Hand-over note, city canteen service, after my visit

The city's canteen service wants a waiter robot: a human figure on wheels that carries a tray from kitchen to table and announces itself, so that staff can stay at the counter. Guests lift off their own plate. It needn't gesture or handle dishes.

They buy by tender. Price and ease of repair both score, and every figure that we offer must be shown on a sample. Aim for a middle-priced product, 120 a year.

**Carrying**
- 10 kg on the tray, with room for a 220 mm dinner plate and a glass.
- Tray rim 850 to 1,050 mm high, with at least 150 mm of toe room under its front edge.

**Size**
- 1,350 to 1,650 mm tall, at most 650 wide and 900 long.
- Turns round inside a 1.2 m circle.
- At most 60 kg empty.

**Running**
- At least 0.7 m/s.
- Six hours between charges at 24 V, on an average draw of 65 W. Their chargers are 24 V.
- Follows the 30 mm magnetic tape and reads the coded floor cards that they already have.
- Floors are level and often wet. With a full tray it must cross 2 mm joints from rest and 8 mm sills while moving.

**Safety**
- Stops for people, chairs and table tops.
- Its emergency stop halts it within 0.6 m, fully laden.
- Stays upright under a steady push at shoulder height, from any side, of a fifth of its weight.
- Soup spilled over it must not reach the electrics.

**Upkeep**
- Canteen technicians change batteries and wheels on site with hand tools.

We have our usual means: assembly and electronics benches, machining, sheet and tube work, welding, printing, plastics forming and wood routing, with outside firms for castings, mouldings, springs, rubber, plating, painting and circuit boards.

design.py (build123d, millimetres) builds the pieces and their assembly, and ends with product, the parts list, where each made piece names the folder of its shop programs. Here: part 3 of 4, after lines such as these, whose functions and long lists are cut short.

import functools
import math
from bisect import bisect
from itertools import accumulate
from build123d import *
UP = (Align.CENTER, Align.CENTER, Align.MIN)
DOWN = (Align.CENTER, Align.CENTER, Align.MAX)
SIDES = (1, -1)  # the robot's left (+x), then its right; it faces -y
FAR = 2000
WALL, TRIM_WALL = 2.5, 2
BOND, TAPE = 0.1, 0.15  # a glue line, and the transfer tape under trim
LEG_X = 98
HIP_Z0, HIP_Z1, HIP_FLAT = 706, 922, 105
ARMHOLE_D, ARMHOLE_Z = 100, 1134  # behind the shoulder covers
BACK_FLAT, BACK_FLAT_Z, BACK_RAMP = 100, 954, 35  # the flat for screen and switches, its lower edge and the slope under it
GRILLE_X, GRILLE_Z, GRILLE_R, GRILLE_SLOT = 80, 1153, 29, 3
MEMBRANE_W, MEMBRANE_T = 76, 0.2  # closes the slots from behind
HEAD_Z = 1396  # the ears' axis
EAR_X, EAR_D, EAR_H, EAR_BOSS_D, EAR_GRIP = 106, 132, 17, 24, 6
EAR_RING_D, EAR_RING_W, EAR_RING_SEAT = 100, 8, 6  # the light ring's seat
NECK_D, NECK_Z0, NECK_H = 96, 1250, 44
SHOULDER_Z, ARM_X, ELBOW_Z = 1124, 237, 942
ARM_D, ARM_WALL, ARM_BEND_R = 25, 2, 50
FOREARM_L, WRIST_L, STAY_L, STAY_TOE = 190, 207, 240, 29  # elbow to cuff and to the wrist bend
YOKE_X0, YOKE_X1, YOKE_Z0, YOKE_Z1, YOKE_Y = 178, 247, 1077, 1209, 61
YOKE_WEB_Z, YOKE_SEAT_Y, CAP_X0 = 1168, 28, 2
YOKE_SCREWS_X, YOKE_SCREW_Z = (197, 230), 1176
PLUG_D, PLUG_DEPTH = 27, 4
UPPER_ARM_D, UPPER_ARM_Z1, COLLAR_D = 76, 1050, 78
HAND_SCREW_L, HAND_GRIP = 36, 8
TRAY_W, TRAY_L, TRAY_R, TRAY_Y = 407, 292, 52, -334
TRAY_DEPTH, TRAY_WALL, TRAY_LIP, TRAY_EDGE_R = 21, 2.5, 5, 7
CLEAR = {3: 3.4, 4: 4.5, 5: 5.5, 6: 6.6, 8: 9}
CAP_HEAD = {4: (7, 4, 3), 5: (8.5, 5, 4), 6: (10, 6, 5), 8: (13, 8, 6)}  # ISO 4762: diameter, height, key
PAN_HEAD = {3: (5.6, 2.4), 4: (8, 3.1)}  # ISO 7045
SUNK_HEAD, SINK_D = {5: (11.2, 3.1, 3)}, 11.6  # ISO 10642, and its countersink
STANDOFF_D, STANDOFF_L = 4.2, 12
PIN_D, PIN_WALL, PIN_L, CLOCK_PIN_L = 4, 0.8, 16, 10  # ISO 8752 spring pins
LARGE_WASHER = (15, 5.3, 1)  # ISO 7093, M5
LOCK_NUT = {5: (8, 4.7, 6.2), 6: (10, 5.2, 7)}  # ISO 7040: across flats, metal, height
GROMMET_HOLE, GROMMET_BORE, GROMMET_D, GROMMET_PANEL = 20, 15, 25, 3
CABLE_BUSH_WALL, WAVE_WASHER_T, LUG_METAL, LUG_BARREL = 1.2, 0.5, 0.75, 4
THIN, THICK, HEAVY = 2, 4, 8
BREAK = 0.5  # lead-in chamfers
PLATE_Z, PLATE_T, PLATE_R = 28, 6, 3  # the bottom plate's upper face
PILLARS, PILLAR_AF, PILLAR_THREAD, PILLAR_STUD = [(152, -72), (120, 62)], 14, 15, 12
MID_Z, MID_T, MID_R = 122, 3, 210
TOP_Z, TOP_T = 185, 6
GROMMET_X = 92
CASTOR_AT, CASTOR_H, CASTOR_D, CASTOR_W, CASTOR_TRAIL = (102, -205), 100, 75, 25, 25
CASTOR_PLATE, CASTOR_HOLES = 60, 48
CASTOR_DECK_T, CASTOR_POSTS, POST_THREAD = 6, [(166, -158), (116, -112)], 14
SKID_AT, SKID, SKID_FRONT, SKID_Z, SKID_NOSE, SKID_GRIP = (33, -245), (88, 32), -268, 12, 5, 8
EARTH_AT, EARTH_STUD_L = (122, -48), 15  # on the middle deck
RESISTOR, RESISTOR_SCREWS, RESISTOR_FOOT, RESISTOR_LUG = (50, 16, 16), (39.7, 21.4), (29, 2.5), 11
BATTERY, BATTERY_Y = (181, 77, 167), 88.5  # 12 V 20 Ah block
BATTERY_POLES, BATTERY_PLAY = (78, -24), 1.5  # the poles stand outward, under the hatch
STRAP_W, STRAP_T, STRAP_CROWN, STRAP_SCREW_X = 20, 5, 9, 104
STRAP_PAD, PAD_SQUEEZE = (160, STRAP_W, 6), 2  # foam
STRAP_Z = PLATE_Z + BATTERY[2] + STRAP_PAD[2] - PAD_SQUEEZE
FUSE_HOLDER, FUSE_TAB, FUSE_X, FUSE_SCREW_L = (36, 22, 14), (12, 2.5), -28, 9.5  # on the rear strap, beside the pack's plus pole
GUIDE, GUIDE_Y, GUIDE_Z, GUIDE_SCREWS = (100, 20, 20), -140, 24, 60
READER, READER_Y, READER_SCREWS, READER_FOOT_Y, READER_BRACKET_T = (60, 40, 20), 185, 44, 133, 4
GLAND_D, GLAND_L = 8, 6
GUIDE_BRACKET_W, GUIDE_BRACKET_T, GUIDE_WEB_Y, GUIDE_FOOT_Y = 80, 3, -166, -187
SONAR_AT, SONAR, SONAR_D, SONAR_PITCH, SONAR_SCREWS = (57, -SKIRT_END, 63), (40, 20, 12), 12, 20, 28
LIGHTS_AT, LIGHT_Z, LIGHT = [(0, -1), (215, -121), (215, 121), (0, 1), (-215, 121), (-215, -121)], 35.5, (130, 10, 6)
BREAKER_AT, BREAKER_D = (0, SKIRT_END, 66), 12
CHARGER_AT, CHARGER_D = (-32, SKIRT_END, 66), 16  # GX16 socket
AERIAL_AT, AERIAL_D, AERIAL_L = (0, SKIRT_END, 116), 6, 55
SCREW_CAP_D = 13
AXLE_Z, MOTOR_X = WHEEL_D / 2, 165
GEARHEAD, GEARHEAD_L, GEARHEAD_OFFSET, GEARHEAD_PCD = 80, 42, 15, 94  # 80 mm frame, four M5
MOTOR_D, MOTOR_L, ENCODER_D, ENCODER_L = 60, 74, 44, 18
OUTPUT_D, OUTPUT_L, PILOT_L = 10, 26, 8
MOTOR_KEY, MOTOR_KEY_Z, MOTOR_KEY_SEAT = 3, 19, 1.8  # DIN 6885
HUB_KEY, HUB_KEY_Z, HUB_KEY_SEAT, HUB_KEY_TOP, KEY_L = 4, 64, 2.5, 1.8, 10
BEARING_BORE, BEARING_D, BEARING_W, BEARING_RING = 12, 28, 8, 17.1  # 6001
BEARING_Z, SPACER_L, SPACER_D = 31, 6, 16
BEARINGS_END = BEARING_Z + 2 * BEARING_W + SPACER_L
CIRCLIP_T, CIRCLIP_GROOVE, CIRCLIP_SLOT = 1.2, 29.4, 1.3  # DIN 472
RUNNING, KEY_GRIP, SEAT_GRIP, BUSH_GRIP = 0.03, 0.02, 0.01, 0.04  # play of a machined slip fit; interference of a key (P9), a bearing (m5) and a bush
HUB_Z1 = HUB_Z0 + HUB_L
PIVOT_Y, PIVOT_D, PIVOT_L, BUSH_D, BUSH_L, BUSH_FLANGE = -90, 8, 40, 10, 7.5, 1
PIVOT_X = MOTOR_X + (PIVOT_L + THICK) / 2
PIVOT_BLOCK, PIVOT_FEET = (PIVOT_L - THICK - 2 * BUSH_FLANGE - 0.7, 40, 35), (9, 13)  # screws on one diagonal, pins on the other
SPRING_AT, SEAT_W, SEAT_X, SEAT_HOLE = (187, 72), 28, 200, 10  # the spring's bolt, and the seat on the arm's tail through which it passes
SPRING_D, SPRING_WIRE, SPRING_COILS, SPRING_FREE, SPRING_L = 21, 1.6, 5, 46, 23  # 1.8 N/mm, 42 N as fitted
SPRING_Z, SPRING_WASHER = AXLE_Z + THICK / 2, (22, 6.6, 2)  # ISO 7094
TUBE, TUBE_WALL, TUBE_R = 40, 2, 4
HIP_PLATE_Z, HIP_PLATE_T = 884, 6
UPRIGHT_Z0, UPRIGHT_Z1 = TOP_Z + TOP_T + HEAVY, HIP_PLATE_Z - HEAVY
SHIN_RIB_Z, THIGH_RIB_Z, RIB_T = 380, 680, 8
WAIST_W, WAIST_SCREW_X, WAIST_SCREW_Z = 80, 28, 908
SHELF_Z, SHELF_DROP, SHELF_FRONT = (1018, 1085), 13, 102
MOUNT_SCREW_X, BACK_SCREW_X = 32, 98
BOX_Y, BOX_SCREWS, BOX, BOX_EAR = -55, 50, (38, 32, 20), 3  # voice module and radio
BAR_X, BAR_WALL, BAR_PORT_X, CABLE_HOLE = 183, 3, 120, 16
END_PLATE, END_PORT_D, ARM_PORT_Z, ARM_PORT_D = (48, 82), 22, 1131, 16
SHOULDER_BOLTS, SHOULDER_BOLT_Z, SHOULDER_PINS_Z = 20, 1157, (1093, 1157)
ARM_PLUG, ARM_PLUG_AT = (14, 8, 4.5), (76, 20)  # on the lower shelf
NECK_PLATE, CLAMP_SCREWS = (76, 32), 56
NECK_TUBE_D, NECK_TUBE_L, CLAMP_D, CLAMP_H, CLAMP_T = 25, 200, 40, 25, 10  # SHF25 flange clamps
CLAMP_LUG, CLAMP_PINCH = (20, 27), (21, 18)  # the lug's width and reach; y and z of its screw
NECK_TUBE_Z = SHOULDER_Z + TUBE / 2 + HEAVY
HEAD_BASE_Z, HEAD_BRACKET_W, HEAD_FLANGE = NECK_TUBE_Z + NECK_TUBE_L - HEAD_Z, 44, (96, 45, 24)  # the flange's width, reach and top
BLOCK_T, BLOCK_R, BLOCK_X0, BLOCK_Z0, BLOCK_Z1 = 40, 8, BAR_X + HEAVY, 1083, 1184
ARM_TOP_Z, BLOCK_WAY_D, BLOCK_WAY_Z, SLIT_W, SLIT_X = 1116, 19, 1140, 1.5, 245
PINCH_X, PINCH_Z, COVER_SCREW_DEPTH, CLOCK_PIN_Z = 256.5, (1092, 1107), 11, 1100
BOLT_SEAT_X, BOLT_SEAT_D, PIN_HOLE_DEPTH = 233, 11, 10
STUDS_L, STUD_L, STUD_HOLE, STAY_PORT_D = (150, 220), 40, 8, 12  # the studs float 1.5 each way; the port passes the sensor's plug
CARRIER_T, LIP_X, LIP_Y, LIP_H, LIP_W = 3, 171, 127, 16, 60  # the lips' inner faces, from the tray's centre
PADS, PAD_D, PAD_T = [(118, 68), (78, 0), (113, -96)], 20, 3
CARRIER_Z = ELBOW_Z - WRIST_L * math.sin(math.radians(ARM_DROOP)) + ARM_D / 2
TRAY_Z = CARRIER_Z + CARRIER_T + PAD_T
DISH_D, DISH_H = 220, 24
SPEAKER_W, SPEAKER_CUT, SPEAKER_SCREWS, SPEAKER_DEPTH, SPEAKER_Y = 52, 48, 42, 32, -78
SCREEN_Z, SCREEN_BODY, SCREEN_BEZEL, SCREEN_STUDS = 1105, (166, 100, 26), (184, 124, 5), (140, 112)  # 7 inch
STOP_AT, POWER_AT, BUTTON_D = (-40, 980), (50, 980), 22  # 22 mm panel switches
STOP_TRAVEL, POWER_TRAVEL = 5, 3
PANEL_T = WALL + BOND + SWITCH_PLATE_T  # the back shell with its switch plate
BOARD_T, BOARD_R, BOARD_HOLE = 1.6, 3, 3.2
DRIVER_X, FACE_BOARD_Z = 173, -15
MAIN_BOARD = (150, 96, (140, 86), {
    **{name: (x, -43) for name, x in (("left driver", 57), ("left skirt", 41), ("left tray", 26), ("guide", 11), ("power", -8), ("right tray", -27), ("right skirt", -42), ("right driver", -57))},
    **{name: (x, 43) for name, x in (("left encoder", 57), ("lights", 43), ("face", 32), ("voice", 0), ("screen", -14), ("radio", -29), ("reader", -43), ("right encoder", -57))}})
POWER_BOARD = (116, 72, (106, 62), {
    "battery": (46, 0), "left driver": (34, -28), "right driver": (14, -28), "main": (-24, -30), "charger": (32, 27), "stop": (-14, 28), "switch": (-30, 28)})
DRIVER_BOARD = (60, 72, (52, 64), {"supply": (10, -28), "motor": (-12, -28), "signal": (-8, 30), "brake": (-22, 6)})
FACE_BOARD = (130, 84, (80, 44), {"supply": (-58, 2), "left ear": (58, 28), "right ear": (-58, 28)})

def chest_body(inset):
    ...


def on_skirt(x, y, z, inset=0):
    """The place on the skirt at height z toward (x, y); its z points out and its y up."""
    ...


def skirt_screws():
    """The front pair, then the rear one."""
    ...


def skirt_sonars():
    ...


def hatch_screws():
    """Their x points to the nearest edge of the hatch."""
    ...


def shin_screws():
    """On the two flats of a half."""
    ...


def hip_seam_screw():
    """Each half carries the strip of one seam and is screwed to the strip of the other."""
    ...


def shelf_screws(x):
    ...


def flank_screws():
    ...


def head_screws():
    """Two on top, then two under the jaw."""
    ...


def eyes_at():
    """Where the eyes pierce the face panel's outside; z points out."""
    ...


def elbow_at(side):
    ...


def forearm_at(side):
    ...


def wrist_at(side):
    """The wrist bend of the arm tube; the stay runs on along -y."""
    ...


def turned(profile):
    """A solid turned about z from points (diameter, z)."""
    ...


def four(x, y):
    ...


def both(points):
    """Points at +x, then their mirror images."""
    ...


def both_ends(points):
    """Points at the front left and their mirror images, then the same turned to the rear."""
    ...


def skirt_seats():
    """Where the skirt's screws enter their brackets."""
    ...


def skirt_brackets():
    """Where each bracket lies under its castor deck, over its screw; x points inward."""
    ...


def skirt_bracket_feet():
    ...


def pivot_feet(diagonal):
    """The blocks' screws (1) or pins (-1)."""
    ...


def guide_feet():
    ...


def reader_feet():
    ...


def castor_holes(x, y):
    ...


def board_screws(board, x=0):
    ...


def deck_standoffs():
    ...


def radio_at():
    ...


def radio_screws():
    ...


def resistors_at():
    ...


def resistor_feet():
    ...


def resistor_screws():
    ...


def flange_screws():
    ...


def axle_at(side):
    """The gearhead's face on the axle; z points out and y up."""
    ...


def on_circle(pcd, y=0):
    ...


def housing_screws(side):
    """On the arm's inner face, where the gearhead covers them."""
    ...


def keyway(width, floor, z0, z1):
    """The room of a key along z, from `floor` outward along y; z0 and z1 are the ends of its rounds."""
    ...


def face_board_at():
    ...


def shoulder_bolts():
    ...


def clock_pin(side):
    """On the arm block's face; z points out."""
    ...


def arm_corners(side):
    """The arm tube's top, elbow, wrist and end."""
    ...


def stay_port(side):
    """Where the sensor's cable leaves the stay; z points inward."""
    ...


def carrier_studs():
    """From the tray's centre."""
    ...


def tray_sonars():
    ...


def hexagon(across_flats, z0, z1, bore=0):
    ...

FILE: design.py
def make_strap_pad():
    with BuildPart() as pad:
        Box(*STRAP_PAD, align=DOWN)
    return pad.part


def make_sound_membrane():
    """Stuck behind the chest, it keeps spills from both loudspeakers."""
    with BuildPart() as membrane:
        with BuildSketch(Plane.XZ):
            with Locations((0, GRILLE_Z)):
                SlotOverall(2 * GRILLE_X + MEMBRANE_W, MEMBRANE_W)
        extrude(amount=FAR)
        add(chest_body(WALL + TAPE), mode=Mode.INTERSECT)
        add(chest_body(WALL + TAPE + MEMBRANE_T), mode=Mode.SUBTRACT)
    return membrane.part


def make_earth_lug():
    with BuildPart() as lug:
        with BuildSketch():
            Circle(4)
            Rectangle(2.8, 7, align=(Align.CENTER, Align.MIN))
            Circle(5.3 / 2, mode=Mode.SUBTRACT)
        extrude(amount=LUG_METAL)
        with Locations((0, 8.6, LUG_BARREL / 2)):
            Cylinder(LUG_BARREL / 2, 4.8, rotation=(90, 0, 0))
    return lug.part


def make_brake_resistor():
    (length, width, height), (span, foot) = RESISTOR, RESISTOR_FOOT
    with BuildPart() as resistor:
        Box(*RESISTOR, align=UP)
        fillet(resistor.edges().filter_by(Axis.X).group_by(Axis.Z)[-1], width / 3)
        with Locations(*[(x, math.copysign(span / 4, y)) for x, y in resistor_feet()]):
            Box(length - RESISTOR_SCREWS[0], span / 2, foot, align=UP)
        with Locations((0, 0, height / 2)):
            Cylinder(1.5, length + 2 * RESISTOR_LUG, rotation=(0, 90, 0))
        with Locations(*resistor_feet()):
            Hole(BOARD_HOLE / 2)
    return resistor.part


def make_fuse_holder():
    """Origin: the hole in its tab. The fuse lies under the cap at its far side."""
    (length, depth, height), (tab, t) = FUSE_HOLDER, FUSE_TAB
    with BuildPart() as holder:
        with Locations((0, -STRAP_W / 2)):
            Box(*FUSE_HOLDER, align=(Align.CENTER, Align.MAX, Align.MIN))
        fillet(holder.edges().filter_by(Axis.Y), 3)
        with BuildSketch():
            SlotCenterPoint((0, -STRAP_W / 2), (0, 0), tab)
        extrude(amount=t)
        Hole(CLEAR[3] / 2)
    return holder.part


def make_pad():
    return turned([(0, 0), (PAD_D, 0), (PAD_D - 3.2, -PAD_T), (0, -PAD_T)])


def make_tube_plug():
    bore = ARM_D - 2 * ARM_WALL
    ribs = [p for z in (-3, -6, -9) for p in ((bore - 3, z), (bore + 0.8, z), (bore + 0.8, z - 0.5), (bore - 3, z - 1))]
    return turned([(0, 2), (ARM_D - 2, 2), (ARM_D, 1), (ARM_D, 0), (bore - 3, 0), *ribs, (bore - 5.4, -10), (bore - 5.4, 0.6), (0, 0.6)])


def make_wing_nut():
    with BuildPart() as nut:
        Cone(5, 4, 6.5, align=UP)
        with BuildSketch(Plane.XZ):
            Polygon((3.5, 2), (4.6, 2), (12.5, 10), (12.5, 11.5), (8.5, 13), (3.5, 6.5), align=None)
            mirror(about=Plane.YZ)
        extrude(amount=1, both=True)
        Hole(5 / 2)
    return nut.part


def make_pivot_screw():
    with BuildPart() as screw:
        add(turned([(0, -11), (6, -11), (6, -2.6), (4.6, -2.6), (4.6, 0), (PIVOT_D - RUNNING, 0), (PIVOT_D - RUNNING, PIVOT_L), (13, PIVOT_L), (13, PIVOT_L + 5.5), (0, PIVOT_L + 5.5)]))
        add(hexagon(4, PIVOT_L + 2, PIVOT_L + 6), mode=Mode.SUBTRACT)
    return screw.part


def make_lock_nut(d):
    flats, metal, height = LOCK_NUT[d]
    with BuildPart() as nut:
        add(hexagon(flats, 0, metal))
        Cylinder(0.47 * flats, height, align=UP)
        Hole(d / 2)
    return nut.part


def make_pivot_bush():
    return turned([(PIVOT_D + RUNNING, BUSH_FLANGE), (15, BUSH_FLANGE), (15, 0), (BUSH_D + BUSH_GRIP, 0), (BUSH_D + BUSH_GRIP, BUSH_FLANGE - BUSH_L), (PIVOT_D + RUNNING, BUSH_FLANGE - BUSH_L)])


def make_key(size):
    with BuildPart() as key:
        with BuildSketch():
            SlotOverall(KEY_L, size)
        extrude(amount=size)
    return key.part


def make_circlip():
    r = CIRCLIP_GROOVE / 2
    with BuildPart() as clip:
        with BuildSketch():
            Circle(r)
            with Locations((0, -0.6)):
                Circle(r - 2.3, mode=Mode.SUBTRACT)
            with PolarLocations(r - 2.5, 2, -113, 92):
                Circle(2.3)
                Circle(1, mode=Mode.SUBTRACT)
            Rectangle(5.4, FAR, align=(Align.CENTER, Align.MAX), mode=Mode.SUBTRACT)
        extrude(amount=CIRCLIP_T)
    return clip.part


def make_gearmotor():
    with BuildPart() as motor:
        with BuildSketch():
            with Locations((0, GEARHEAD_OFFSET)):
                RectangleRounded(GEARHEAD, GEARHEAD, 6)
        extrude(amount=-GEARHEAD_L)
        with Locations((0, GEARHEAD_OFFSET, -GEARHEAD_L)):
            Cylinder(MOTOR_D / 2, MOTOR_L, align=DOWN)
            Cylinder(ENCODER_D / 2, MOTOR_L + ENCODER_L, align=DOWN)
        fillet(motor.edges().filter_by(GeomType.CIRCLE).group_by(Axis.Z)[0], 3)
        Cylinder((BEARING_D - RUNNING) / 2, PILOT_L, align=UP)
        Cylinder(OUTPUT_D / 2 + 0.05, 2 * PILOT_L + 4.2, mode=Mode.SUBTRACT)
        with Locations(*on_circle(GEARHEAD_PCD, GEARHEAD_OFFSET)):
            Cylinder(5 / 2, 12, align=DOWN, mode=Mode.SUBTRACT)
    return motor.part


def make_gearmotor_shaft():
    with BuildPart() as shaft:
        d = OUTPUT_D - RUNNING
        add(turned([(0, -PILOT_L - 2), (d, -PILOT_L - 2), (d, OUTPUT_L - BREAK), (d - 2 * BREAK, OUTPUT_L), (0, OUTPUT_L)]))
        add(keyway(MOTOR_KEY - KEY_GRIP, OUTPUT_D / 2 - MOTOR_KEY_SEAT, MOTOR_KEY_Z - KEY_L / 2, MOTOR_KEY_Z + KEY_L / 2), mode=Mode.SUBTRACT)
    return shaft.part


def make_castor_plate():
    with BuildPart() as plate:
        with BuildSketch():
            RectangleRounded(CASTOR_PLATE, CASTOR_PLATE, 5)
        extrude(amount=-2)
        with GridLocations(CASTOR_HOLES, CASTOR_HOLES, 2, 2):
            Hole(3.1)
        add(turned([(0, -2), (29, -2), (37, -5.6), (8, -5.6), (8, -12.2), (11.6, -12.2), (7, -14), (0, -14)]))  # upper race and king pin
    return plate.part


def make_castor_fork():
    top, axle, gap = -10, CASTOR_D / 2 - CASTOR_H, CASTOR_W + 5
    with BuildPart() as fork:
        with BuildSketch(Plane.YZ):
            with Locations((0, top - CASTOR_H)):
                RectangleRounded(gap + 4, 2 * CASTOR_H, 5)
                RectangleRounded(gap, 2 * CASTOR_H - 4, 3, mode=Mode.SUBTRACT)
        extrude(amount=CASTOR_D, both=True)
        with BuildSketch(Plane.XZ):
            Polygon((20, top), (-20, top), (-CASTOR_TRAIL - 7.5, axle + 2), (-CASTOR_TRAIL + 5, axle - 6), (20, top - 8), align=None)
            with Locations((-CASTOR_TRAIL, axle)):
                Circle(7.8)
        extrude(amount=CASTOR_D, both=True, mode=Mode.INTERSECT)
        add(turned([(0, top), (40, top), (37, top + 4.3), (0, top + 4.3)]))  # lower race
        with Locations((0, 0, top)):
            Cylinder(4.1, 20, mode=Mode.SUBTRACT)
        with Locations(Pos(-CASTOR_TRAIL, 0, axle) * Rot(90, 0, 0)):
            Cylinder(3, gap + 14)
            for s in SIDES:
                add(hexagon(10, s * (gap / 2 + 4) - 2, s * (gap / 2 + 4) + 2))
    return fork.part


def make_castor_wheel():
    with BuildPart() as wheel:
        with Locations(Pos(-CASTOR_TRAIL, 0, CASTOR_D / 2 - CASTOR_H) * Rot(90, 0, 0)):
            Cylinder(CASTOR_D / 2, CASTOR_W)
            fillet(wheel.edges().filter_by(GeomType.CIRCLE), 3)
            with Locations(*[(0, 0, s * CASTOR_W / 2) for s in SIDES]):
                Cylinder(CASTOR_D / 3, 12, mode=Mode.SUBTRACT)
            Cylinder(7.4, CASTOR_W + 4.6)
            Hole(3.1)
    return wheel.part


def make_battery():
    x, y = BATTERY_POLES
    with BuildPart() as battery:
        Box(*BATTERY, align=UP)
        fillet(battery.edges().filter_by(Axis.Z) + battery.edges().group_by(Axis.Z)[-1], 4)
        with Locations(*[(s * x, y, BATTERY[2]) for s in SIDES]):  # M5 terminals with their bolts
            Cylinder(6, 2, align=UP)
            add(hexagon(8, 2, 5.5))
    return battery.part


def floor_sensor(sizes, screws, gland):
    """Its face looks down from z = 0."""
    with BuildPart() as sensor:
        Box(*sizes, align=UP)
        fillet(sensor.edges().filter_by(Axis.Z), 2)
        with Locations(gland):
            Cylinder(GLAND_D / 2, GLAND_L, align=UP)
        with Locations((0, 0, sizes[2])), GridLocations(screws, 0, 2, 1):
            Cylinder(4 / 2, 8, align=DOWN, mode=Mode.SUBTRACT)
    return sensor.part


def make_guide_sensor():
    return floor_sensor(GUIDE, GUIDE_SCREWS, Pos(0, -GUIDE[1] / 2, GUIDE[2] / 2) * Rot(90, 0, 0))


def make_card_reader():
    return floor_sensor(READER, READER_SCREWS, Pos(0, 0, READER[2]))


def make_spring_pin(length):
    with BuildPart() as pin:
        Cylinder(PIN_D / 2, length, align=DOWN)
        chamfer(pin.edges().filter_by(GeomType.CIRCLE), PIN_WALL / 2)
        Hole(PIN_D / 2 - PIN_WALL)
        Box(0.5, PIN_D, FAR, align=(Align.CENTER, Align.MAX, Align.CENTER), mode=Mode.SUBTRACT)
    return pin.part


def make_arm_plug():
    """Plug and socket, mated."""
    with BuildPart() as plug:
        Box(*ARM_PLUG, align=UP)
        with Locations((ARM_PLUG[0] / 2, 0, ARM_PLUG[2])):
            Box(8, FAR, 2, mode=Mode.SUBTRACT)
    return plug.part


def make_sonar():
    """The case lies behind z = 0, the transducers before it."""
    with BuildPart() as sonar:
        with BuildSketch():
            RectangleRounded(*SONAR[:2], 6)
        extrude(amount=-SONAR[2])
        with GridLocations(SONAR_PITCH, 0, 2, 1):
            Cylinder(SONAR_D / 2, WALL, align=UP)
            with Locations((0, 0, WALL)):
                Cylinder(SONAR_D / 2 - 1.2, 2, mode=Mode.SUBTRACT)
        with Locations((0, 0, -SONAR[2])), GridLocations(SONAR_SCREWS, 0, 2, 1):
            Cylinder(3 / 2, 7, align=UP, mode=Mode.SUBTRACT)
    return sonar.part


def make_light_bar():
    with BuildPart() as bar:
        Box(*LIGHT, align=DOWN)
        fillet(bar.edges().filter_by(Axis.X).group_by(Axis.Z)[0], 3)
    return bar.part


def make_module():
    """The eared case of the radio and of the voice module."""
    with BuildPart() as module:
        Box(*BOX, align=UP)
        fillet(module.edges().filter_by(Axis.Z), 3)
        with BuildSketch():
            SlotCenterToCenter(BOX_SCREWS, 12)
        extrude(amount=BOX_EAR)
        with GridLocations(BOX_SCREWS, 0, 2, 1):
            Hole(CLEAR[4] / 2)
    return module.part

def make_grommet():
    with BuildPart() as grommet:
        with Locations((0, 0, 1), (0, 0, -GROMMET_PANEL - 1)):
            Cylinder(GROMMET_D / 2, 2)
        fillet(grommet.edges().filter_by(GeomType.CIRCLE), 0.8)
        Cylinder(GROMMET_HOLE / 2, GROMMET_PANEL, align=DOWN)
        Hole(GROMMET_BORE / 2)
    return grommet.part


def make_screw_cap():
    head, height = PAN_HEAD[4]
    with BuildPart() as cap:
        Cylinder(SCREW_CAP_D / 2, height + 1.4, align=UP)
        fillet(cap.edges().sort_by(Axis.Z)[-1], height)
        Cylinder(head / 2, height, align=UP, mode=Mode.SUBTRACT)
    return cap.part


def make_breaker():
    """Panel parts: the panel's outer face is z = 0."""
    with BuildPart() as breaker:
        with Locations((0, 0, -WALL)):
            Box(15, 30, 30, align=DOWN)
            Cylinder(BREAKER_D / 2, 10, align=UP)
            Cylinder(3.5, 16, align=UP)
        with Locations((0, 0, -WALL - 30)), GridLocations(0, 16, 1, 2):
            Box(6.3, 0.8, 8, align=DOWN)
    return breaker.part


def make_charge_socket():
    with BuildPart() as socket:
        with Locations((0, 0, -WALL)):
            add(turned([(0, -7.5), (CHARGER_D, -7.5), (CHARGER_D, -2.5), (19, -2.5), (19, 0), (CHARGER_D, 0), (CHARGER_D, 11.5), (13.2, 11.5), (13.2, 1), (0, 1)]))
            with Locations((0, 0, -12)), PolarLocations(3.8, 3, 30):
                Cylinder(1, 21.5, align=UP)
    return socket.part


def make_aerial():
    upright = Plane(on_skirt(*AERIAL_AT)).to_local_coords(on_skirt(*AERIAL_AT).position + Vector(0, 0, 1))
    with BuildPart() as aerial:
        Cylinder(AERIAL_D / 2, 10, align=DOWN)
        Cylinder(4.5, 14, align=UP)
        with Locations((0, 0, 14)):
            Sphere(5)
            with Locations(Plane((0, 0, 0), z_dir=upright)):
                Cone(4, 3, AERIAL_L - 10, align=UP)
    return aerial.part


def make_screen():
    with BuildPart() as screen:
        with BuildSketch():
            RectangleRounded(*SCREEN_BEZEL[:2], 5)
        extrude(amount=SCREEN_BEZEL[2])
        chamfer(screen.edges().group_by(Axis.Z)[-1], 1.5)
        with BuildSketch():
            RectangleRounded(*SCREEN_BODY[:2], 4)
        extrude(amount=-SCREEN_BODY[2])
        with Locations((0, 0, SCREEN_BEZEL[2])):
            Box(154, 86, 2, mode=Mode.SUBTRACT)
        with GridLocations(*SCREEN_STUDS, 2, 2):
            Cylinder(3 / 2, 8, align=DOWN)
    return screen.part


def make_stop_body():
    with BuildPart() as body:
        add(turned([(0, -13), (BUTTON_D, -13), (BUTTON_D, 0), (29.5, 0), (29.5, 10), (27.5, 11), (18.3, 11), (18.3, 5), (0, 5)]))
    return body.part


def make_stop_head():
    with BuildPart() as head:
        with Locations((0, 0, 20)):
            Cylinder(20, 19, align=UP)
            fillet(head.edges().sort_by(Axis.Z)[-1], 9.5)
            Cylinder(9, 10, align=DOWN)
    return head.part


def make_stop_contacts():
    with BuildPart() as contacts:
        with Locations((0, 0, -13)):
            Box(29.5, 29.5, 6, align=DOWN)
            Box(9.7, 38, 34, align=DOWN)
    return contacts.part


def make_power_switch():
    with BuildPart() as body:
        add(turned([(0, -30), (20, -30), (20, -16), (BUTTON_D, -16), (BUTTON_D, 0), (25, 0), (25, 1.4), (23.4, 2.2), (17.2, 2.2), (17.2, -0.3 - POWER_TRAVEL), (0, -0.3 - POWER_TRAVEL)]))
        with Locations((0, 0, -30)), PolarLocations(5.5, 4):
            Box(0.5, 2.8, 7, align=DOWN)
    return body.part


def make_power_button():
    return turned([(0, -0.3), (17, -0.3), (17, 2.2), (16.4, 2.5), (0, 2.5)])


def make_speaker():
    cone = SPEAKER_CUT - 3
    with BuildPart() as speaker:
        with BuildSketch():
            RectangleRounded(SPEAKER_W, SPEAKER_W, 5)
        extrude(amount=0.8)
        add(turned([(0, -SPEAKER_DEPTH), (38, -SPEAKER_DEPTH), (40, -29), (40, -18), (cone - 2, -18), (cone + 1.8, 0), (cone, 2.5), (cone - 8, 2.5), (cone - 9, 0.8), (0, 0.8)]))
        add(turned([(0, 1), (cone - 9, 1), (17, -14), (0, -11)]), mode=Mode.SUBTRACT)
        with GridLocations(SPEAKER_SCREWS, SPEAKER_SCREWS, 2, 2):
            Hole(CLEAR[3] / 2)
    return speaker.part


def clamp_screw():
    return Pos(CLAMP_LUG[0] / 2, *CLAMP_PINCH) * Rot(0, 90, 0)


def make_neck_clamp():
    """The flange lies on z = 0."""
    with BuildPart() as clamp:
        with BuildSketch():
            SlotCenterToCenter(CLAMP_SCREWS, 16)
        extrude(amount=CLAMP_T)
        Cylinder(CLAMP_D / 2, CLAMP_H, align=UP)
        Box(*CLAMP_LUG, CLAMP_H, align=(Align.CENTER, Align.MIN, Align.MIN))
        Hole(NECK_TUBE_D / 2)
        Box(SLIT_W, FAR, FAR, align=(Align.CENTER, Align.MIN, Align.CENTER), mode=Mode.SUBTRACT)
        with Locations(clamp_screw()):
            Cylinder(CAP_HEAD[5][0] / 2 + 0.5, FAR, align=UP, mode=Mode.SUBTRACT)
            Cylinder(CLEAR[5] / 2, CLAMP_LUG[0] / 2, align=DOWN, mode=Mode.SUBTRACT)
            Hole(5 / 2, FAR)
        with GridLocations(CLAMP_SCREWS, 0, 2, 1):
            Hole(CLEAR[6] / 2)
    return clamp.part


def make_dish():
    with BuildPart() as dish:
        with BuildSketch(Plane.XZ):
            with BuildLine():
                r = DISH_D / 2
                under = TangentArc((r / 2, 0), (r, DISH_H - 3), tangent=(1, 0.1))
                over = TangentArc((r / 2, 4), (r - 2, DISH_H), tangent=(1, 0.08))
                Polyline(under @ 0, (0, 0), (0, 4), over @ 0)
                Line(under @ 1, over @ 1)
            make_face()
        revolve(axis=Axis.Z)
    return dish.part


def layout():
    """Where the copies of each piece stand. A fastener's z points the way it comes out."""
    over, front, back = Rot(180, 0, 0), Rot(90, 0, 0), Rot(-90, 0, 0)
    behind = Pos(0, 0, -WALL - BOND - THIN) * over  # from a screw on a shell to its nut
    halves, head = [Rot(0, 0, 0), Rot(0, 0, 180)], Pos(0, 0, HEAD_Z)

    def spots(points, z, turn=Rot(0, 0, 0)):
        return [Pos(x, y, z) * turn for x, y in points]

    def inside(frames, *places):
        return [frame * place for frame in frames for place in places]

    def pair(spacing, z=0):
        return [Pos(s * spacing / 2, 0, z) for s in SIDES]

    def key_at(floor, z):
        return Plane((0, floor, z), (0, 0, 1), (0, 1, 0)).location

    under, deck, top = PLATE_Z - PLATE_T, MID_Z + MID_T, TOP_Z + TOP_T
    pillars, castor_posts, straps = both(PILLARS), both_ends(CASTOR_POSTS), four(STRAP_SCREW_X, BATTERY_Y)
    axles, legs = [axle_at(s) for s in SIDES], inside(halves, Pos(LEG_X, 0))
    pivots = [axle_at(s) * Pos(s * PIVOT_Y, 0, THICK) for s in SIDES]
    blocks = [Pos(s * PIVOT_X, PIVOT_Y, PLATE_Z) for s in SIDES]
    castors = spots(both([CASTOR_AT]) + both([(CASTOR_AT[0], -CASTOR_AT[1])]), CASTOR_H, Rot(0, 0, -90))
    springs, skid_posts, spring_top = both([SPRING_AT]), both([SKID_AT]), SPRING_Z + SPRING_L
    shins = pair(2 * LEG_X)
    guide, reader, batteries = Pos(0, GUIDE_Y), Pos(0, READER_Y), inside(halves, Pos(0, -BATTERY_Y))
    fuse = batteries[1] * Pos(FUSE_X, 0, STRAP_Z + STRAP_CROWN)
    bearings = inside(axles, *[Pos(0, 0, z) for z in (BEARING_Z, BEARINGS_END - BEARING_W)])
    hatch = inside(halves, *hatch_screws())
    lugs = inside(hatch, Pos(0, 0, -WALL - BOND))
    shelves = [Pos(0, 0, z) for z in SHELF_Z]
    voice = Pos(0, BOX_Y, SHELF_Z[0] + THIN)
    speakers = [Pos(s * GRILLE_X, SPEAKER_Y, GRILLE_Z) * front for s in SIDES]
    screen, stop, power = (Pos(x, BACK_FLAT, z) * back for x, z in ((0, SCREEN_Z), STOP_AT, POWER_AT))
    shoulders, ears = inside(halves, Pos(ARM_X, 0, SHOULDER_Z)), inside([head * h for h in halves], Pos(EAR_X, 0, 0) * Rot(0, 90, 90))
    clamps = [Pos(0, 0, NECK_TUBE_Z), Pos(0, 0, NECK_TUBE_Z + NECK_TUBE_L) * over]
    carrier, face = Pos(0, TRAY_Y, CARRIER_Z), head * face_board_at()
    face_posts = inside([face], *spots(board_screws(FACE_BOARD), -STANDOFF_L))
    posts = spots(deck_standoffs(), MID_Z) + spots(board_screws(POWER_BOARD), TOP_Z) + face_posts
    stays = [wrist_at(s) * Pos(0, -length, -ARM_D / 2) * over for s in SIDES for length in STUDS_L]
    sonars = inside([carrier], *tray_sonars())
    hip_screws = inside(halves, *spots([(s * WAIST_SCREW_X, -HIP_FLAT) for s in SIDES], WAIST_SCREW_Z, front))
    back_screws = [Pos(x, BACK_FLAT, z) * back for x, z in shelf_screws(BACK_SCREW_X)]
    at = {
        "Bottom plate": [Pos(0, 0, under)],
        "Earth stud": spots([EARTH_AT], MID_Z),
        "Earth lug": spots([EARTH_AT], deck, Rot(0, 0, 180)),
        "Earth nut": spots([EARTH_AT], deck + LUG_METAL),
        "Castor post": spots(castor_posts + skid_posts, PLATE_Z),
        "Castor deck": inside(halves, Pos(0, 0, CASTOR_H)),
        "Post screw": spots(castor_posts, under, over) + spots(castor_posts + skid_posts, CASTOR_H + CASTOR_DECK_T) + spots(skid_posts, PLATE_Z - SKID_GRIP, over),
        "Castor screw": inside(castors, *spots(castor_holes(0, 0), -2, over)),
        "Skid": [Pos(0, 0, SKID_Z)],
        "Guide sensor": [guide * Pos(0, 0, GUIDE_Z)],
        "Guide screw": inside([guide], *pair(GUIDE_SCREWS, GUIDE_Z + GUIDE[2] + GUIDE_BRACKET_T)),
        "Foot screw": spots(guide_feet(), CASTOR_H - GUIDE_BRACKET_T, over),
        "Card reader": [reader * Pos(0, 0, GUIDE_Z)],
        "Reader screw": inside([reader], *pair(READER_SCREWS, GUIDE_Z + READER[2] + READER_BRACKET_T)) + spots(reader_feet(), PLATE_Z + READER_BRACKET_T),
        "Skirt bracket": skirt_brackets(),
        "Bracket screw": inside(skirt_bracket_feet(), over),
        "Pivot block": blocks,
        "Pivot bush": inside(blocks, *[Pos(s * PIVOT_BLOCK[0] / 2, 0, AXLE_Z - PLATE_Z) * Rot(0, 90 * s, 0) for s in SIDES]),
        "Block screw": spots(pivot_feet(1), under, over),
        "Block pin": spots(pivot_feet(-1), under, over),
        "Pivot screw": pivots,
        "Pivot nut": inside(pivots, Pos(0, 0, -THICK) * over),
        "Motor key": inside(axles, key_at(OUTPUT_D / 2 - MOTOR_KEY_SEAT, MOTOR_KEY_Z)),
        "Motor screw": inside(axles, *spots(on_circle(GEARHEAD_PCD, GEARHEAD_OFFSET), THICK)),
        "Housing screw": [place * Pos(0, 0, SUNK_HEAD[5][0] / 2 - SINK_D / 2) for s in SIDES for place in housing_screws(s)],
        "Inner spacer": inside(axles, Pos(0, 0, BEARING_Z + BEARING_W), Pos(0, 0, BEARINGS_END)),
        "Outer spacer": inside(axles, Pos(0, 0, BEARING_Z + BEARING_W)),
        "Circlip": inside(axles, Pos(0, 0, BEARINGS_END)),
        "Hub key": inside(axles, key_at(BEARING_BORE / 2 - HUB_KEY_SEAT, HUB_KEY_Z)),
        "Wheel washer": inside(axles, Pos(0, 0, HUB_Z1)),
        "Wheel screw": inside(axles, Pos(0, 0, HUB_Z1 + 1)),
        "Buffer": spots(springs, PLATE_Z),
        "Bump stop": spots(springs, spring_top, over),
        "Wheel spring": spots(springs, SPRING_Z),
        "Spring bolt": spots(springs, under, over),
        "Spring washer": spots(springs, spring_top),
        "Spring nut": spots(springs, spring_top + SPRING_WASHER[2]),
        "Lower pillar": spots(pillars, PLATE_Z),
        "Pillar screw": spots(pillars, under, over),
        "Middle deck": [Pos(0, 0, MID_Z)],
        "Strap nut": spots(straps, MID_Z, over),
        "Brake resistor": resistors_at(),
        "Resistor screw": spots(resistor_screws(), deck + RESISTOR_FOOT[1]),
        "Resistor nut": spots(resistor_screws(), MID_Z, over),
        "Radio nut": spots(radio_screws(), MID_Z, over),
        "Grommet": pair(2 * GROMMET_X, deck),
        "Leg bush": inside(legs, Pos(0, 0, TOP_Z) * over) + inside(legs, Pos(0, 0, HIP_PLATE_Z + HIP_PLATE_T)),
        "Bar bush": clamps[:1] + inside(pair(2 * BAR_PORT_X, SHOULDER_Z - TUBE / 2), over) + [head * Pos(0, 0, HEAD_BASE_Z + THIN)],
        "Stay bush": [stay_port(s) * Pos(0, 0, ARM_D / 2) for s in SIDES],
        "Standoff": posts,
        "Main board": [Pos(0, 0, MID_Z + STANDOFF_L)],
        "Driver board": inside(halves, Pos(DRIVER_X, 0, MID_Z + STANDOFF_L)),
        "Power board": [Pos(0, 0, TOP_Z + STANDOFF_L)],
        "Face board": [face],
        "Board screw": inside(posts, Pos(0, 0, STANDOFF_L + BOARD_T)),
        "Radio": [radio_at()],
        "Voice module": [voice],
        "Module screw": inside([radio_at(), voice], *pair(BOX_SCREWS, BOX_EAR)),
        "Battery": inside(batteries, Pos(0, 0, PLATE_Z)),
        "Battery strap": batteries,
        "Strap pad": inside(batteries, Pos(0, 0, STRAP_Z)),
        "Strap screw": spots(straps, deck + STRAP_T),
        "Fuse holder": [fuse],
        "Fuse screw": [fuse * Pos(0, 0, FUSE_TAB[1])],
        "Upper pillar": spots(pillars, deck),
        "Top deck": [Pos(0, 0, TOP_Z)],
        "Deck screw": spots(pillars, top),
        "Upright": inside(legs, Pos(0, 0, UPRIGHT_Z0)),
        "Foot flange": inside(legs, Pos(0, 0, top)),
        "Leg screw": spots(flange_screws(), UPRIGHT_Z0),
        "Leg nut": spots(flange_screws(), TOP_Z, over),
        "Leg flange": inside(legs, Pos(0, 0, UPRIGHT_Z1)),
        "Flange screw": spots(flange_screws(), HIP_PLATE_Z + HIP_PLATE_T),
        "Skirt screw": inside(skirt_screws(), Pos(0, 0, 2 * RUNNING)),
        "Charge socket": [on_skirt(*CHARGER_AT)],
        "Socket nut": [on_skirt(*CHARGER_AT, -RUNNING)],
        "Skirt nut": inside(skirt_seats(), Pos(0, 0, -THIN) * over),
        "Skirt spacer": skirt_seats(),
        "Obstacle sensor": skirt_sonars() + inside(sonars, Pos(0, 0, SONAR[2])),
        "Sensor screw": inside(sonars, *[p * over for p in pair(SONAR_SCREWS, -CARRIER_T)]),
        "Floor light": [on_skirt(x, y, LIGHT_Z, WALL + BOND) for x, y in LIGHTS_AT],
        "Insert": lugs + [Pos(x, -SHELF_FRONT, z) * back for x, z in shelf_screws(MOUNT_SCREW_X)],
        "Thigh rib": inside(legs, Pos(0, 0, THIGH_RIB_Z)),
        "Left shin front": shins[:1],
        "Right shin front": shins[1:],
        "Left shin back": [shins[0] * halves[1]],
        "Right shin back": [shins[1] * halves[1]],
        "Shin screw": inside(inside(shins, halves[1]), *[place * Pos(0, 0, RUNNING) for place in shin_screws()]),
        "Thigh half": inside(halves, *pair(2 * LEG_X)),
        "Thigh strip": inside(shins, *halves),
        "Knee cap": shins,
        "Seam screw": inside(inside(halves, hip_seam_screw()) + flank_screws() + inside([head * halves[1]], *head_screws()), Pos(0, 0, TAPE)),
        "Brow strip": [head * halves[1]],
        "Jaw strip": inside([head], *halves),
        "Hip screw": hip_screws,
        "Hip nut": inside(hip_screws, behind),
        "Hip plate": [Pos(0, 0, HIP_PLATE_Z)],
        "Spine": [Pos(0, 0, HIP_PLATE_Z + HIP_PLATE_T)],
        "Shelf": shelves,
        "Shoulder bar": [Pos(0, 0, SHOULDER_Z)],
        "End plate": inside(halves, Pos(BAR_X, 0, SHOULDER_Z) * Rot(0, 90, 90)),
        "Neck plate": [Pos(0, 0, NECK_TUBE_Z - HEAVY)],
        "Speaker bracket": [shelves[1] * Pos(0, 0, THIN)],
        "Shelf screw": inside([shelves[1] * Pos(0, BOX_Y)], *pair(BOX_SCREWS, 2 * THIN)),
        "Speaker": speakers,
        "Speaker screw": inside(speakers, *spots(four(SPEAKER_SCREWS / 2, SPEAKER_SCREWS / 2), 0.8)),
        "Speaker nut": inside(speakers, *spots(four(SPEAKER_SCREWS / 2, SPEAKER_SCREWS / 2), -THIN, over)),
        "Switch plate": [Plane((0, BACK_FLAT - PANEL_T, 0), (-1, 0, 0), (0, 1, 0)).location],
        "Mount screw": [Pos(x, THIN - SHELF_FRONT, z) * back for x, z in shelf_screws(MOUNT_SCREW_X)],
        "Back screw": back_screws,
        "Shelf nut": inside(back_screws, Pos(0, 0, -PANEL_T - THIN) * over) + inside(shelves, *[Pos(0, BOX_Y) * p * over for p in pair(BOX_SCREWS)]),
        "Screen": [screen],
        "Screen nut": inside([screen], *spots(four(SCREEN_STUDS[0] / 2, SCREEN_STUDS[1] / 2), -WALL, over)),
        "Shoulder bolt": inside(halves, *shoulder_bolts()),
        "Shoulder pin": inside(halves, *[Pos(BLOCK_X0 + PIN_HOLE_DEPTH - PIN_L, 0, z) * Rot(0, -90, 0) for z in SHOULDER_PINS_Z]),
        "Clock pin": [clock_pin(s) for s in SIDES],
        "Arm plug": [Pos(s * ARM_PLUG_AT[0], ARM_PLUG_AT[1], SHELF_Z[0] + THIN) * h for s, h in zip(SIDES, halves)],
        "Pinch screw": inside(halves, *[Pos(PINCH_X, -BLOCK_T / 2, z) * front for z in PINCH_Z]),
        "Cover screw": inside(halves, *[Pos(x, -s * YOKE_SEAT_Y, YOKE_SCREW_Z) * Rot(90 * s, 0, 0) for s in SIDES for x in YOKE_SCREWS_X]),
        "Shoulder plug": inside(shoulders, *[Rot(90 * s, 0, 0) * Pos(0, 0, YOKE_Y - PLUG_DEPTH) for s in SIDES]),
        "Shoulder ring": inside(halves, Plane((YOKE_X0 - BOND, 0, ARMHOLE_Z), (0, -1, 0), (-1, 0, 0)).location),
        "Arm collar": pair(2 * ARM_X, UPPER_ARM_Z1),
        "Upper arm": [elbow_at(s) for s in SIDES],
        "Left hand": [wrist_at(1)],
        "Right hand": [wrist_at(-1)],
        "Hand screw": [wrist_at(s) * Pos(0, -HAND_SCREW_L, -ARM_D / 2 - HAND_GRIP) * over for s in SIDES],
        "Tube plug": [wrist_at(s) * Pos(0, -STAY_L) * front for s in SIDES],
        "Tray carrier": [carrier],
        "Stud": inside([carrier], *spots(carrier_studs(), CARRIER_T, over)),
        "Stay washer": stays,
        "Wave washer": inside(stays, Pos(0, 0, LARGE_WASHER[2])),
        "Wing nut": inside(stays, Pos(0, 0, LARGE_WASHER[2] + WAVE_WASHER_T)),
        "Tray pad": inside([carrier], *spots([(s * x, y) for s in SIDES for x, y in PADS], CARRIER_T, over)),
        "Tray": [Pos(0, TRAY_Y, TRAY_Z)],
        "Dish": [Pos(0, TRAY_Y, TRAY_Z + TRAY_WALL)],
        "Neck tube": clamps[:1],
        "Neck clamp": clamps,
        "Neck screw": inside(clamps, *pair(CLAMP_SCREWS, CLAMP_T)),
        "Clamp screw": inside(clamps, clamp_screw()),
        "Ear nut": inside(ears, Pos(0, 0, -THIN) * over),
        "Neck nut": pair(CLAMP_SCREWS, NECK_TUBE_Z + NECK_TUBE_L + THIN),
        "Neck sleeve": [Pos(0, 0, NECK_Z0)],
        "Head back": [head * halves[1]],
        "Crown": inside([head], *halves),
        "Eye lens": inside([head], *eyes_at()),
        "Ear": ears,
        "Ear light": inside(ears, Pos(0, 0, EAR_H - EAR_RING_SEAT)),
        "Ear screw": inside(ears, Pos(0, 0, EAR_GRIP)),
    }
    together = [
        (halves[:1], "Left swing arm", "Right swing arm", "Skirt", "Dome", "Waist strap", "Torso front", "Torso back", "Chest plate", "Chest mount", "Sound membrane", "Left arm tube", "Right arm tube", "Reader bracket", "Guide bracket"),
        (halves, "Hatch", "Left hatch ledge", "Right hatch ledge", "Leg collar", "Hip half", "Hip strip", "Flank strip", "Shoulder strip", "Arm block"),
        (castors, "Castor plate", "Castor fork", "Castor wheel"),
        (axles, "Gearmotor", "Gearmotor shaft", "Bearing housing", "Wheel shaft", "Wheel hub", "Tyre"),
        (bearings, "Bearing inner ring", "Bearing outer ring"),
        (hatch, "Hatch screw", "Screw cap"),
        ([on_skirt(*BREAKER_AT)], "Breaker", "Breaker nut"),
        ([on_skirt(*AERIAL_AT)], "Aerial", "Aerial nut"),
        ([stop], "Stop switch", "Stop head", "Stop nut", "Stop contacts"),
        ([power], "Power switch", "Power button", "Power nut"),
        (shoulders, "Shoulder cover", "Shoulder ball"),
        ([forearm_at(s) for s in SIDES], "Forearm top", "Forearm bottom"),
        ([head], "Head bracket", "Head front", "Face panel"),
        (inside(shins, Pos(0, 0, SHIN_RIB_Z)), "Shin rib", "Shin keeper"),
    ]
    return at | {name: places for places, *names in together for name in names}


def cable(d, *corners, start="chassis", colour="black"):
    """A cable from corner to corner, which it rounds; a corner's fourth figure is a wider radius."""
    points = [Vector(tuple(c)[:3]) for c in corners]
    legs = [b - a for a, b in zip(points, points[1:])]
    marks = [(points[0], legs[0])]
    for corner, point, before, after in zip(corners[1:], points[1:], legs, legs[1:]):
        reach = (*corner, 3.2 * d)[3] * math.tan(math.radians(before.get_angle(after) / 2))
        for leg, way in ((before, -1), (after, 1)):
            here = point + leg.normalized() * way * min(reach, leg.length - 1)
            if (here - marks[-1][0]).dot(leg) > 0.5:
                marks.append((here, leg))
    marks.append((points[-1], legs[-1]))
    through = [["chassis", [round(v, 1) for v in p], [round(v, 3) for v in leg.normalized()]] for p, leg in marks]
    through[0][0] = start
    return {"d": d, "finish": f"{colour} rubber", "through": through}


def harness(at):
    """The switches' leads and the face's supply go up the left leg, screen and voice up the right one.
    Each run is tied to the frame every 150 mm, the battery leads have booted lugs, and the leads to the skirt and
    the back shell have 200 mm to spare; the skirt's lie looped on top of the castor decks, clear of all that moves.
    Each arm's lead has a 1.25 mm pitch plug at both ends, 7.5 across, which passes all its bores.
    Ties, boots and slack are left out"""
    def on(name, x=0, y=0, z=0, copy=0):
        return (at[name][copy] * Pos(x, y, z)).position

    def rise(point, z):
        return [tuple(point), (point.X, point.Y, z)]

    def main(plug, z):
        return rise(on("Main board", *MAIN_BOARD[3][plug], BOARD_T), z)

    def power(plug, z, dy=0):
        return rise(on("Power board", *POWER_BOARD[3][plug], BOARD_T) + Vector(0, dy), z)

    def driver(k, plug, z):
        return rise(on("Driver board", *DRIVER_BOARD[3][plug], BOARD_T, k), z)[::-1]

    def pole(k, side, z):
        return rise(on("Battery", side * BATTERY_POLES[0], BATTERY_POLES[1], BATTERY[2] + 5.5, k), z)

    def face(plug):
        return [on("Face board", *FACE_BOARD[3][plug], z) for z in (-30, 0)]

    def notch(x, side, z):
        return [(x, side * 43, high), (x, side * 43, z)]

    def leg(x, y, z0, z1):
        return [(x, y, z0), (x, y, z1)]

    def past_battery(side, end, z, x=134):
        """Outward round a battery's bay, clear of the way by which it comes out."""
        return [(side * x, end * 43, z), (side * x, end * 146, z), (side * 70, end * 184, z)]

    def deck_notch(x, y, z):
        """Down through a castor deck's notch."""
        return [(x, y, 135), (x, y, z)]

    def fuse(x):
        return on("Fuse holder", x, -(STRAP_W + FUSE_HOLDER[1]) / 2, FUSE_HOLDER[2] / 2)

    def light(k, end, beyond):
        return on("Floor light", end * (LIGHT[0] / 2 + beyond), 0, -LIGHT[2] / 2, k)

    low, mid, upper, high, waist = 154, 161, 168, 224, HIP_PLATE_Z + 45
    cables = [
        cable(4, *pole(0, -1, high), (-52, -50, high), (-52, 50, high), *pole(1, 1, high)[::-1], colour="red"),
        cable(4, *pole(0, 1, high), (52, -50, high + 4), *power("battery", high + 4, -2)[::-1]),
        cable(4, *pole(1, -1, fuse(0).Z), fuse(-FUSE_HOLDER[0] / 2), colour="red"),
        cable(4, fuse(FUSE_HOLDER[0] / 2), fuse(FUSE_HOLDER[0] / 2 + 15), (-5, 160, 205), *deck_notch(-5, 213, 74), on("Breaker", 0, 8, -WALL - 38), colour="red"),
        cable(4, on("Breaker", 0, -8, -WALL - 38), *deck_notch(5, 213, 58)[::-1], *past_battery(1, 1, upper)[:0:-1], (134, 90, 205), (100, 44, high), (60, 32, high + 10), *power("battery", high + 10, 2)[::-1], colour="red"),
        cable(4, on("Charge socket", 0, 0, -14), (CHARGER_AT[0], 240, 66), *deck_notch(-14, 217, 85)[::-1], *past_battery(-1, 1, upper + 6)[:0:-1], (-134, 90, 205), (-100, 44, high), (0, 40, high + 10), *power("charger", high + 10)[::-1]),
        cable(4, *power("main", high), *notch(-40, -1, upper), *main("power", upper)[::-1]),
        cable(4, *power("left driver", high), *notch(56, -1, upper + 5), *driver(0, "supply", upper + 5)),
        cable(4, *power("right driver", high), *notch(-14, -1, upper + 5), *driver(1, "supply", upper + 5)),
        cable(4, *power("stop", high), *notch(12, 1, upper), *leg(LEG_X + 5, 5, upper, waist), (50, 36, waist), (STOP_AT[0], 36, waist), (STOP_AT[0], 36, STOP_AT[1] - 14), on("Stop contacts", 0, 14, -47)),
        cable(4, *power("switch", high), *notch(-6, 1, upper - 5), *leg(LEG_X - 5, 5, upper - 5, POWER_AT[1]), on("Power switch", 0, 0, -65), on("Power switch", 0, 0, -36)),
        cable(4, *main("guide", low), *past_battery(1, -1, low), *deck_notch(0, -214, GUIDE_Z + GUIDE[2] / 2), on("Guide sensor", 0, -GUIDE[1] / 2 - GLAND_L, GUIDE[2] / 2)),
        cable(4, *main("reader", low), *past_battery(-1, 1, low), *deck_notch(-13, 212, 76), *rise(on("Card reader", 0, 0, READER[2] + GLAND_L), 76)[::-1]),
        cable(4, *main("radio", upper), (-138, 43, upper), *rise(on("Radio", -8, 0, BOX[2]), upper)[::-1]),
        cable(3, *rise(on("Radio", 8, 0, BOX[2]), mid), (-112, 160, mid), (-50, 204, 140), on("Aerial", 0, 0, -25), on("Aerial", 0, 0, -10)),
        cable(3, *main("lights", low), *past_battery(1, 1, low), *deck_notch(14, 214, 88), (30, 266, 88), (74, 268, 88), light(3, -1, 9), light(3, -1, 0)),
        cable(4, on("Battery", BATTERY_POLES[0] + 6, BATTERY_POLES[1], BATTERY[2] + 3), (EARTH_AT[0], -112, PLATE_Z + BATTERY[2] + 3), *[on("Earth lug", 0, y, LUG_BARREL / 2) for y in (40, 11)], colour="green"),
        cable(4, *main("screen", mid), *leg(-LEG_X - 5, 5, mid, SCREEN_Z - 43), on("Screen", -60, 43, -55), on("Screen", -60, 43, -SCREEN_BODY[2])),
        cable(4, *main("voice", low), *leg(5 - LEG_X, -5, low, waist), (-110, -12, 990), (-110, -12, 1062), *rise(on("Voice module", -6, 8, BOX[2]), 1062)[::-1]),
        cable(4, *main("face", mid), *leg(LEG_X + 5, -5, mid, waist), (BAR_PORT_X - 3, 0, 990), (BAR_PORT_X - 3, 0, SHOULDER_Z), (0, 0, SHOULDER_Z), (0, 0, HEAD_Z - 13), *face("supply")),
    ]
    for k, (s, side) in enumerate(zip(SIDES, ("left", "right"))):
        port, (top, elbow, wrist, _) = stay_port(s), arm_corners(s)
        plug = [on("Arm plug", x, 0, 2, k) for x in (-30, -ARM_PLUG[0] / 2, ARM_PLUG[0] / 2, BAR_PORT_X + 3 - ARM_PLUG_AT[0])]

        def lug(end, beyond):
            return on("Brake resistor", s * end * (RESISTOR[0] / 2 + RESISTOR_LUG + beyond), 0, RESISTOR[2] / 2, k)

        cables += [
            cable(4, (s * 58, 6, AXLE_Z + GEARHEAD_OFFSET + MOTOR_D / 2 - 1), (s * 58, 6, 111), (s * GROMMET_X, 3, 111), (s * GROMMET_X, 3, low), *driver(k, "motor", low), start=f"{side} swing"),
            cable(3, (s * 40, -4, AXLE_Z + GEARHEAD_OFFSET + ENCODER_D / 2 - 1), (s * 40, -4, 113), (s * GROMMET_X, -3, 113), (s * GROMMET_X, -3, low - 4), *main(f"{side} encoder", low - 4)[::-1], start=f"{side} swing"),
            cable(2.5, lug(1, 0), lug(1, 12), (s * 180, -55, mid + 3), *driver(k, "brake", mid + 3)),
            cable(2.5, lug(-1, 0), lug(-1, 12), (s * 104, -118, 146), (s * 130, -92, 146), (s * 135, -60, 146), (s * 146, -40, mid), *driver(k, "brake", mid)),
            cable(3, *main(f"{side} driver", low + 3), *driver(k, "signal", low + 3)),
            cable(3, *main(f"{side} skirt", mid), *past_battery(s, -1, mid), *deck_notch(s * 14, -214, 95), *[on("Obstacle sensor", 0, s * y, -SONAR[2] / 2, k) for y in (38, SONAR[1] / 2)]),
            cable(3, *main(f"{side} tray", upper + 3), *leg(s * LEG_X - 5, -5, upper + 3, waist), (s * 70, 62, 990), (s * 70, 62, plug[0].Z + 12), (plug[0].X, 45, plug[0].Z + 6), *plug[:2]),
            cable(3, *plug[2:], (plug[3].X, 0, 1070), (plug[3].X, 0, ARM_PORT_Z), (top.X, 0, ARM_PORT_Z),
                  (*elbow, ARM_BEND_R), (*wrist, ARM_BEND_R), *[(port * Pos(0, y, z)).position for y, z in ((80, 0), (55, 6), (20, 6), (0, 2))], (port * Pos(0, 0, 30)).position, *[on("Obstacle sensor", 0, 0, -z, 2 + k) for z in (45, SONAR[2])]),
            cable(3, *rise(on("Voice module", s * 12, -8, BOX[2]), 1058), *rise(on("Speaker", 0, -20, -24, k), 1058)[::-1]),
            cable(2.5, *face(f"{side} ear")[::-1], *[on("Ear", 0, (EAR_RING_D - EAR_RING_W) / 2, z, k) for z in (-25, EAR_H - EAR_RING_SEAT)]),
        ]
    corner = [(76, 275, 78, 6), (150, 250, 78, 12), (175, 211, 78, 14), (195, 170, 78, 12)]  # over a castor and behind its bracket
    for k, way in ((3, [(-u, v, *rest) for u, v, *rest in corner]), (4, [(-1, 0, LIGHT_Z, 6)]), (5, [(-u, -v, *rest) for u, v, *rest in corner[::-1]]),
                   (0, [(u, -v, *rest) for u, v, *rest in corner]), (1, [(1, 0, LIGHT_Z, 6)])):
        cables.append(cable(3, light(k, 1, 0), light(k, 1, 9), *[on_skirt(*w).position for w in way], light((k + 1) % 6, -1, 9), light((k + 1) % 6, -1, 0)))
    return cables


def each(at, name, *numbers):
    """The names of a piece's copies: those numbered, or all."""
    return [f"{name}-{n}" for n in numbers or range(1, len(at[name]) + 1)]
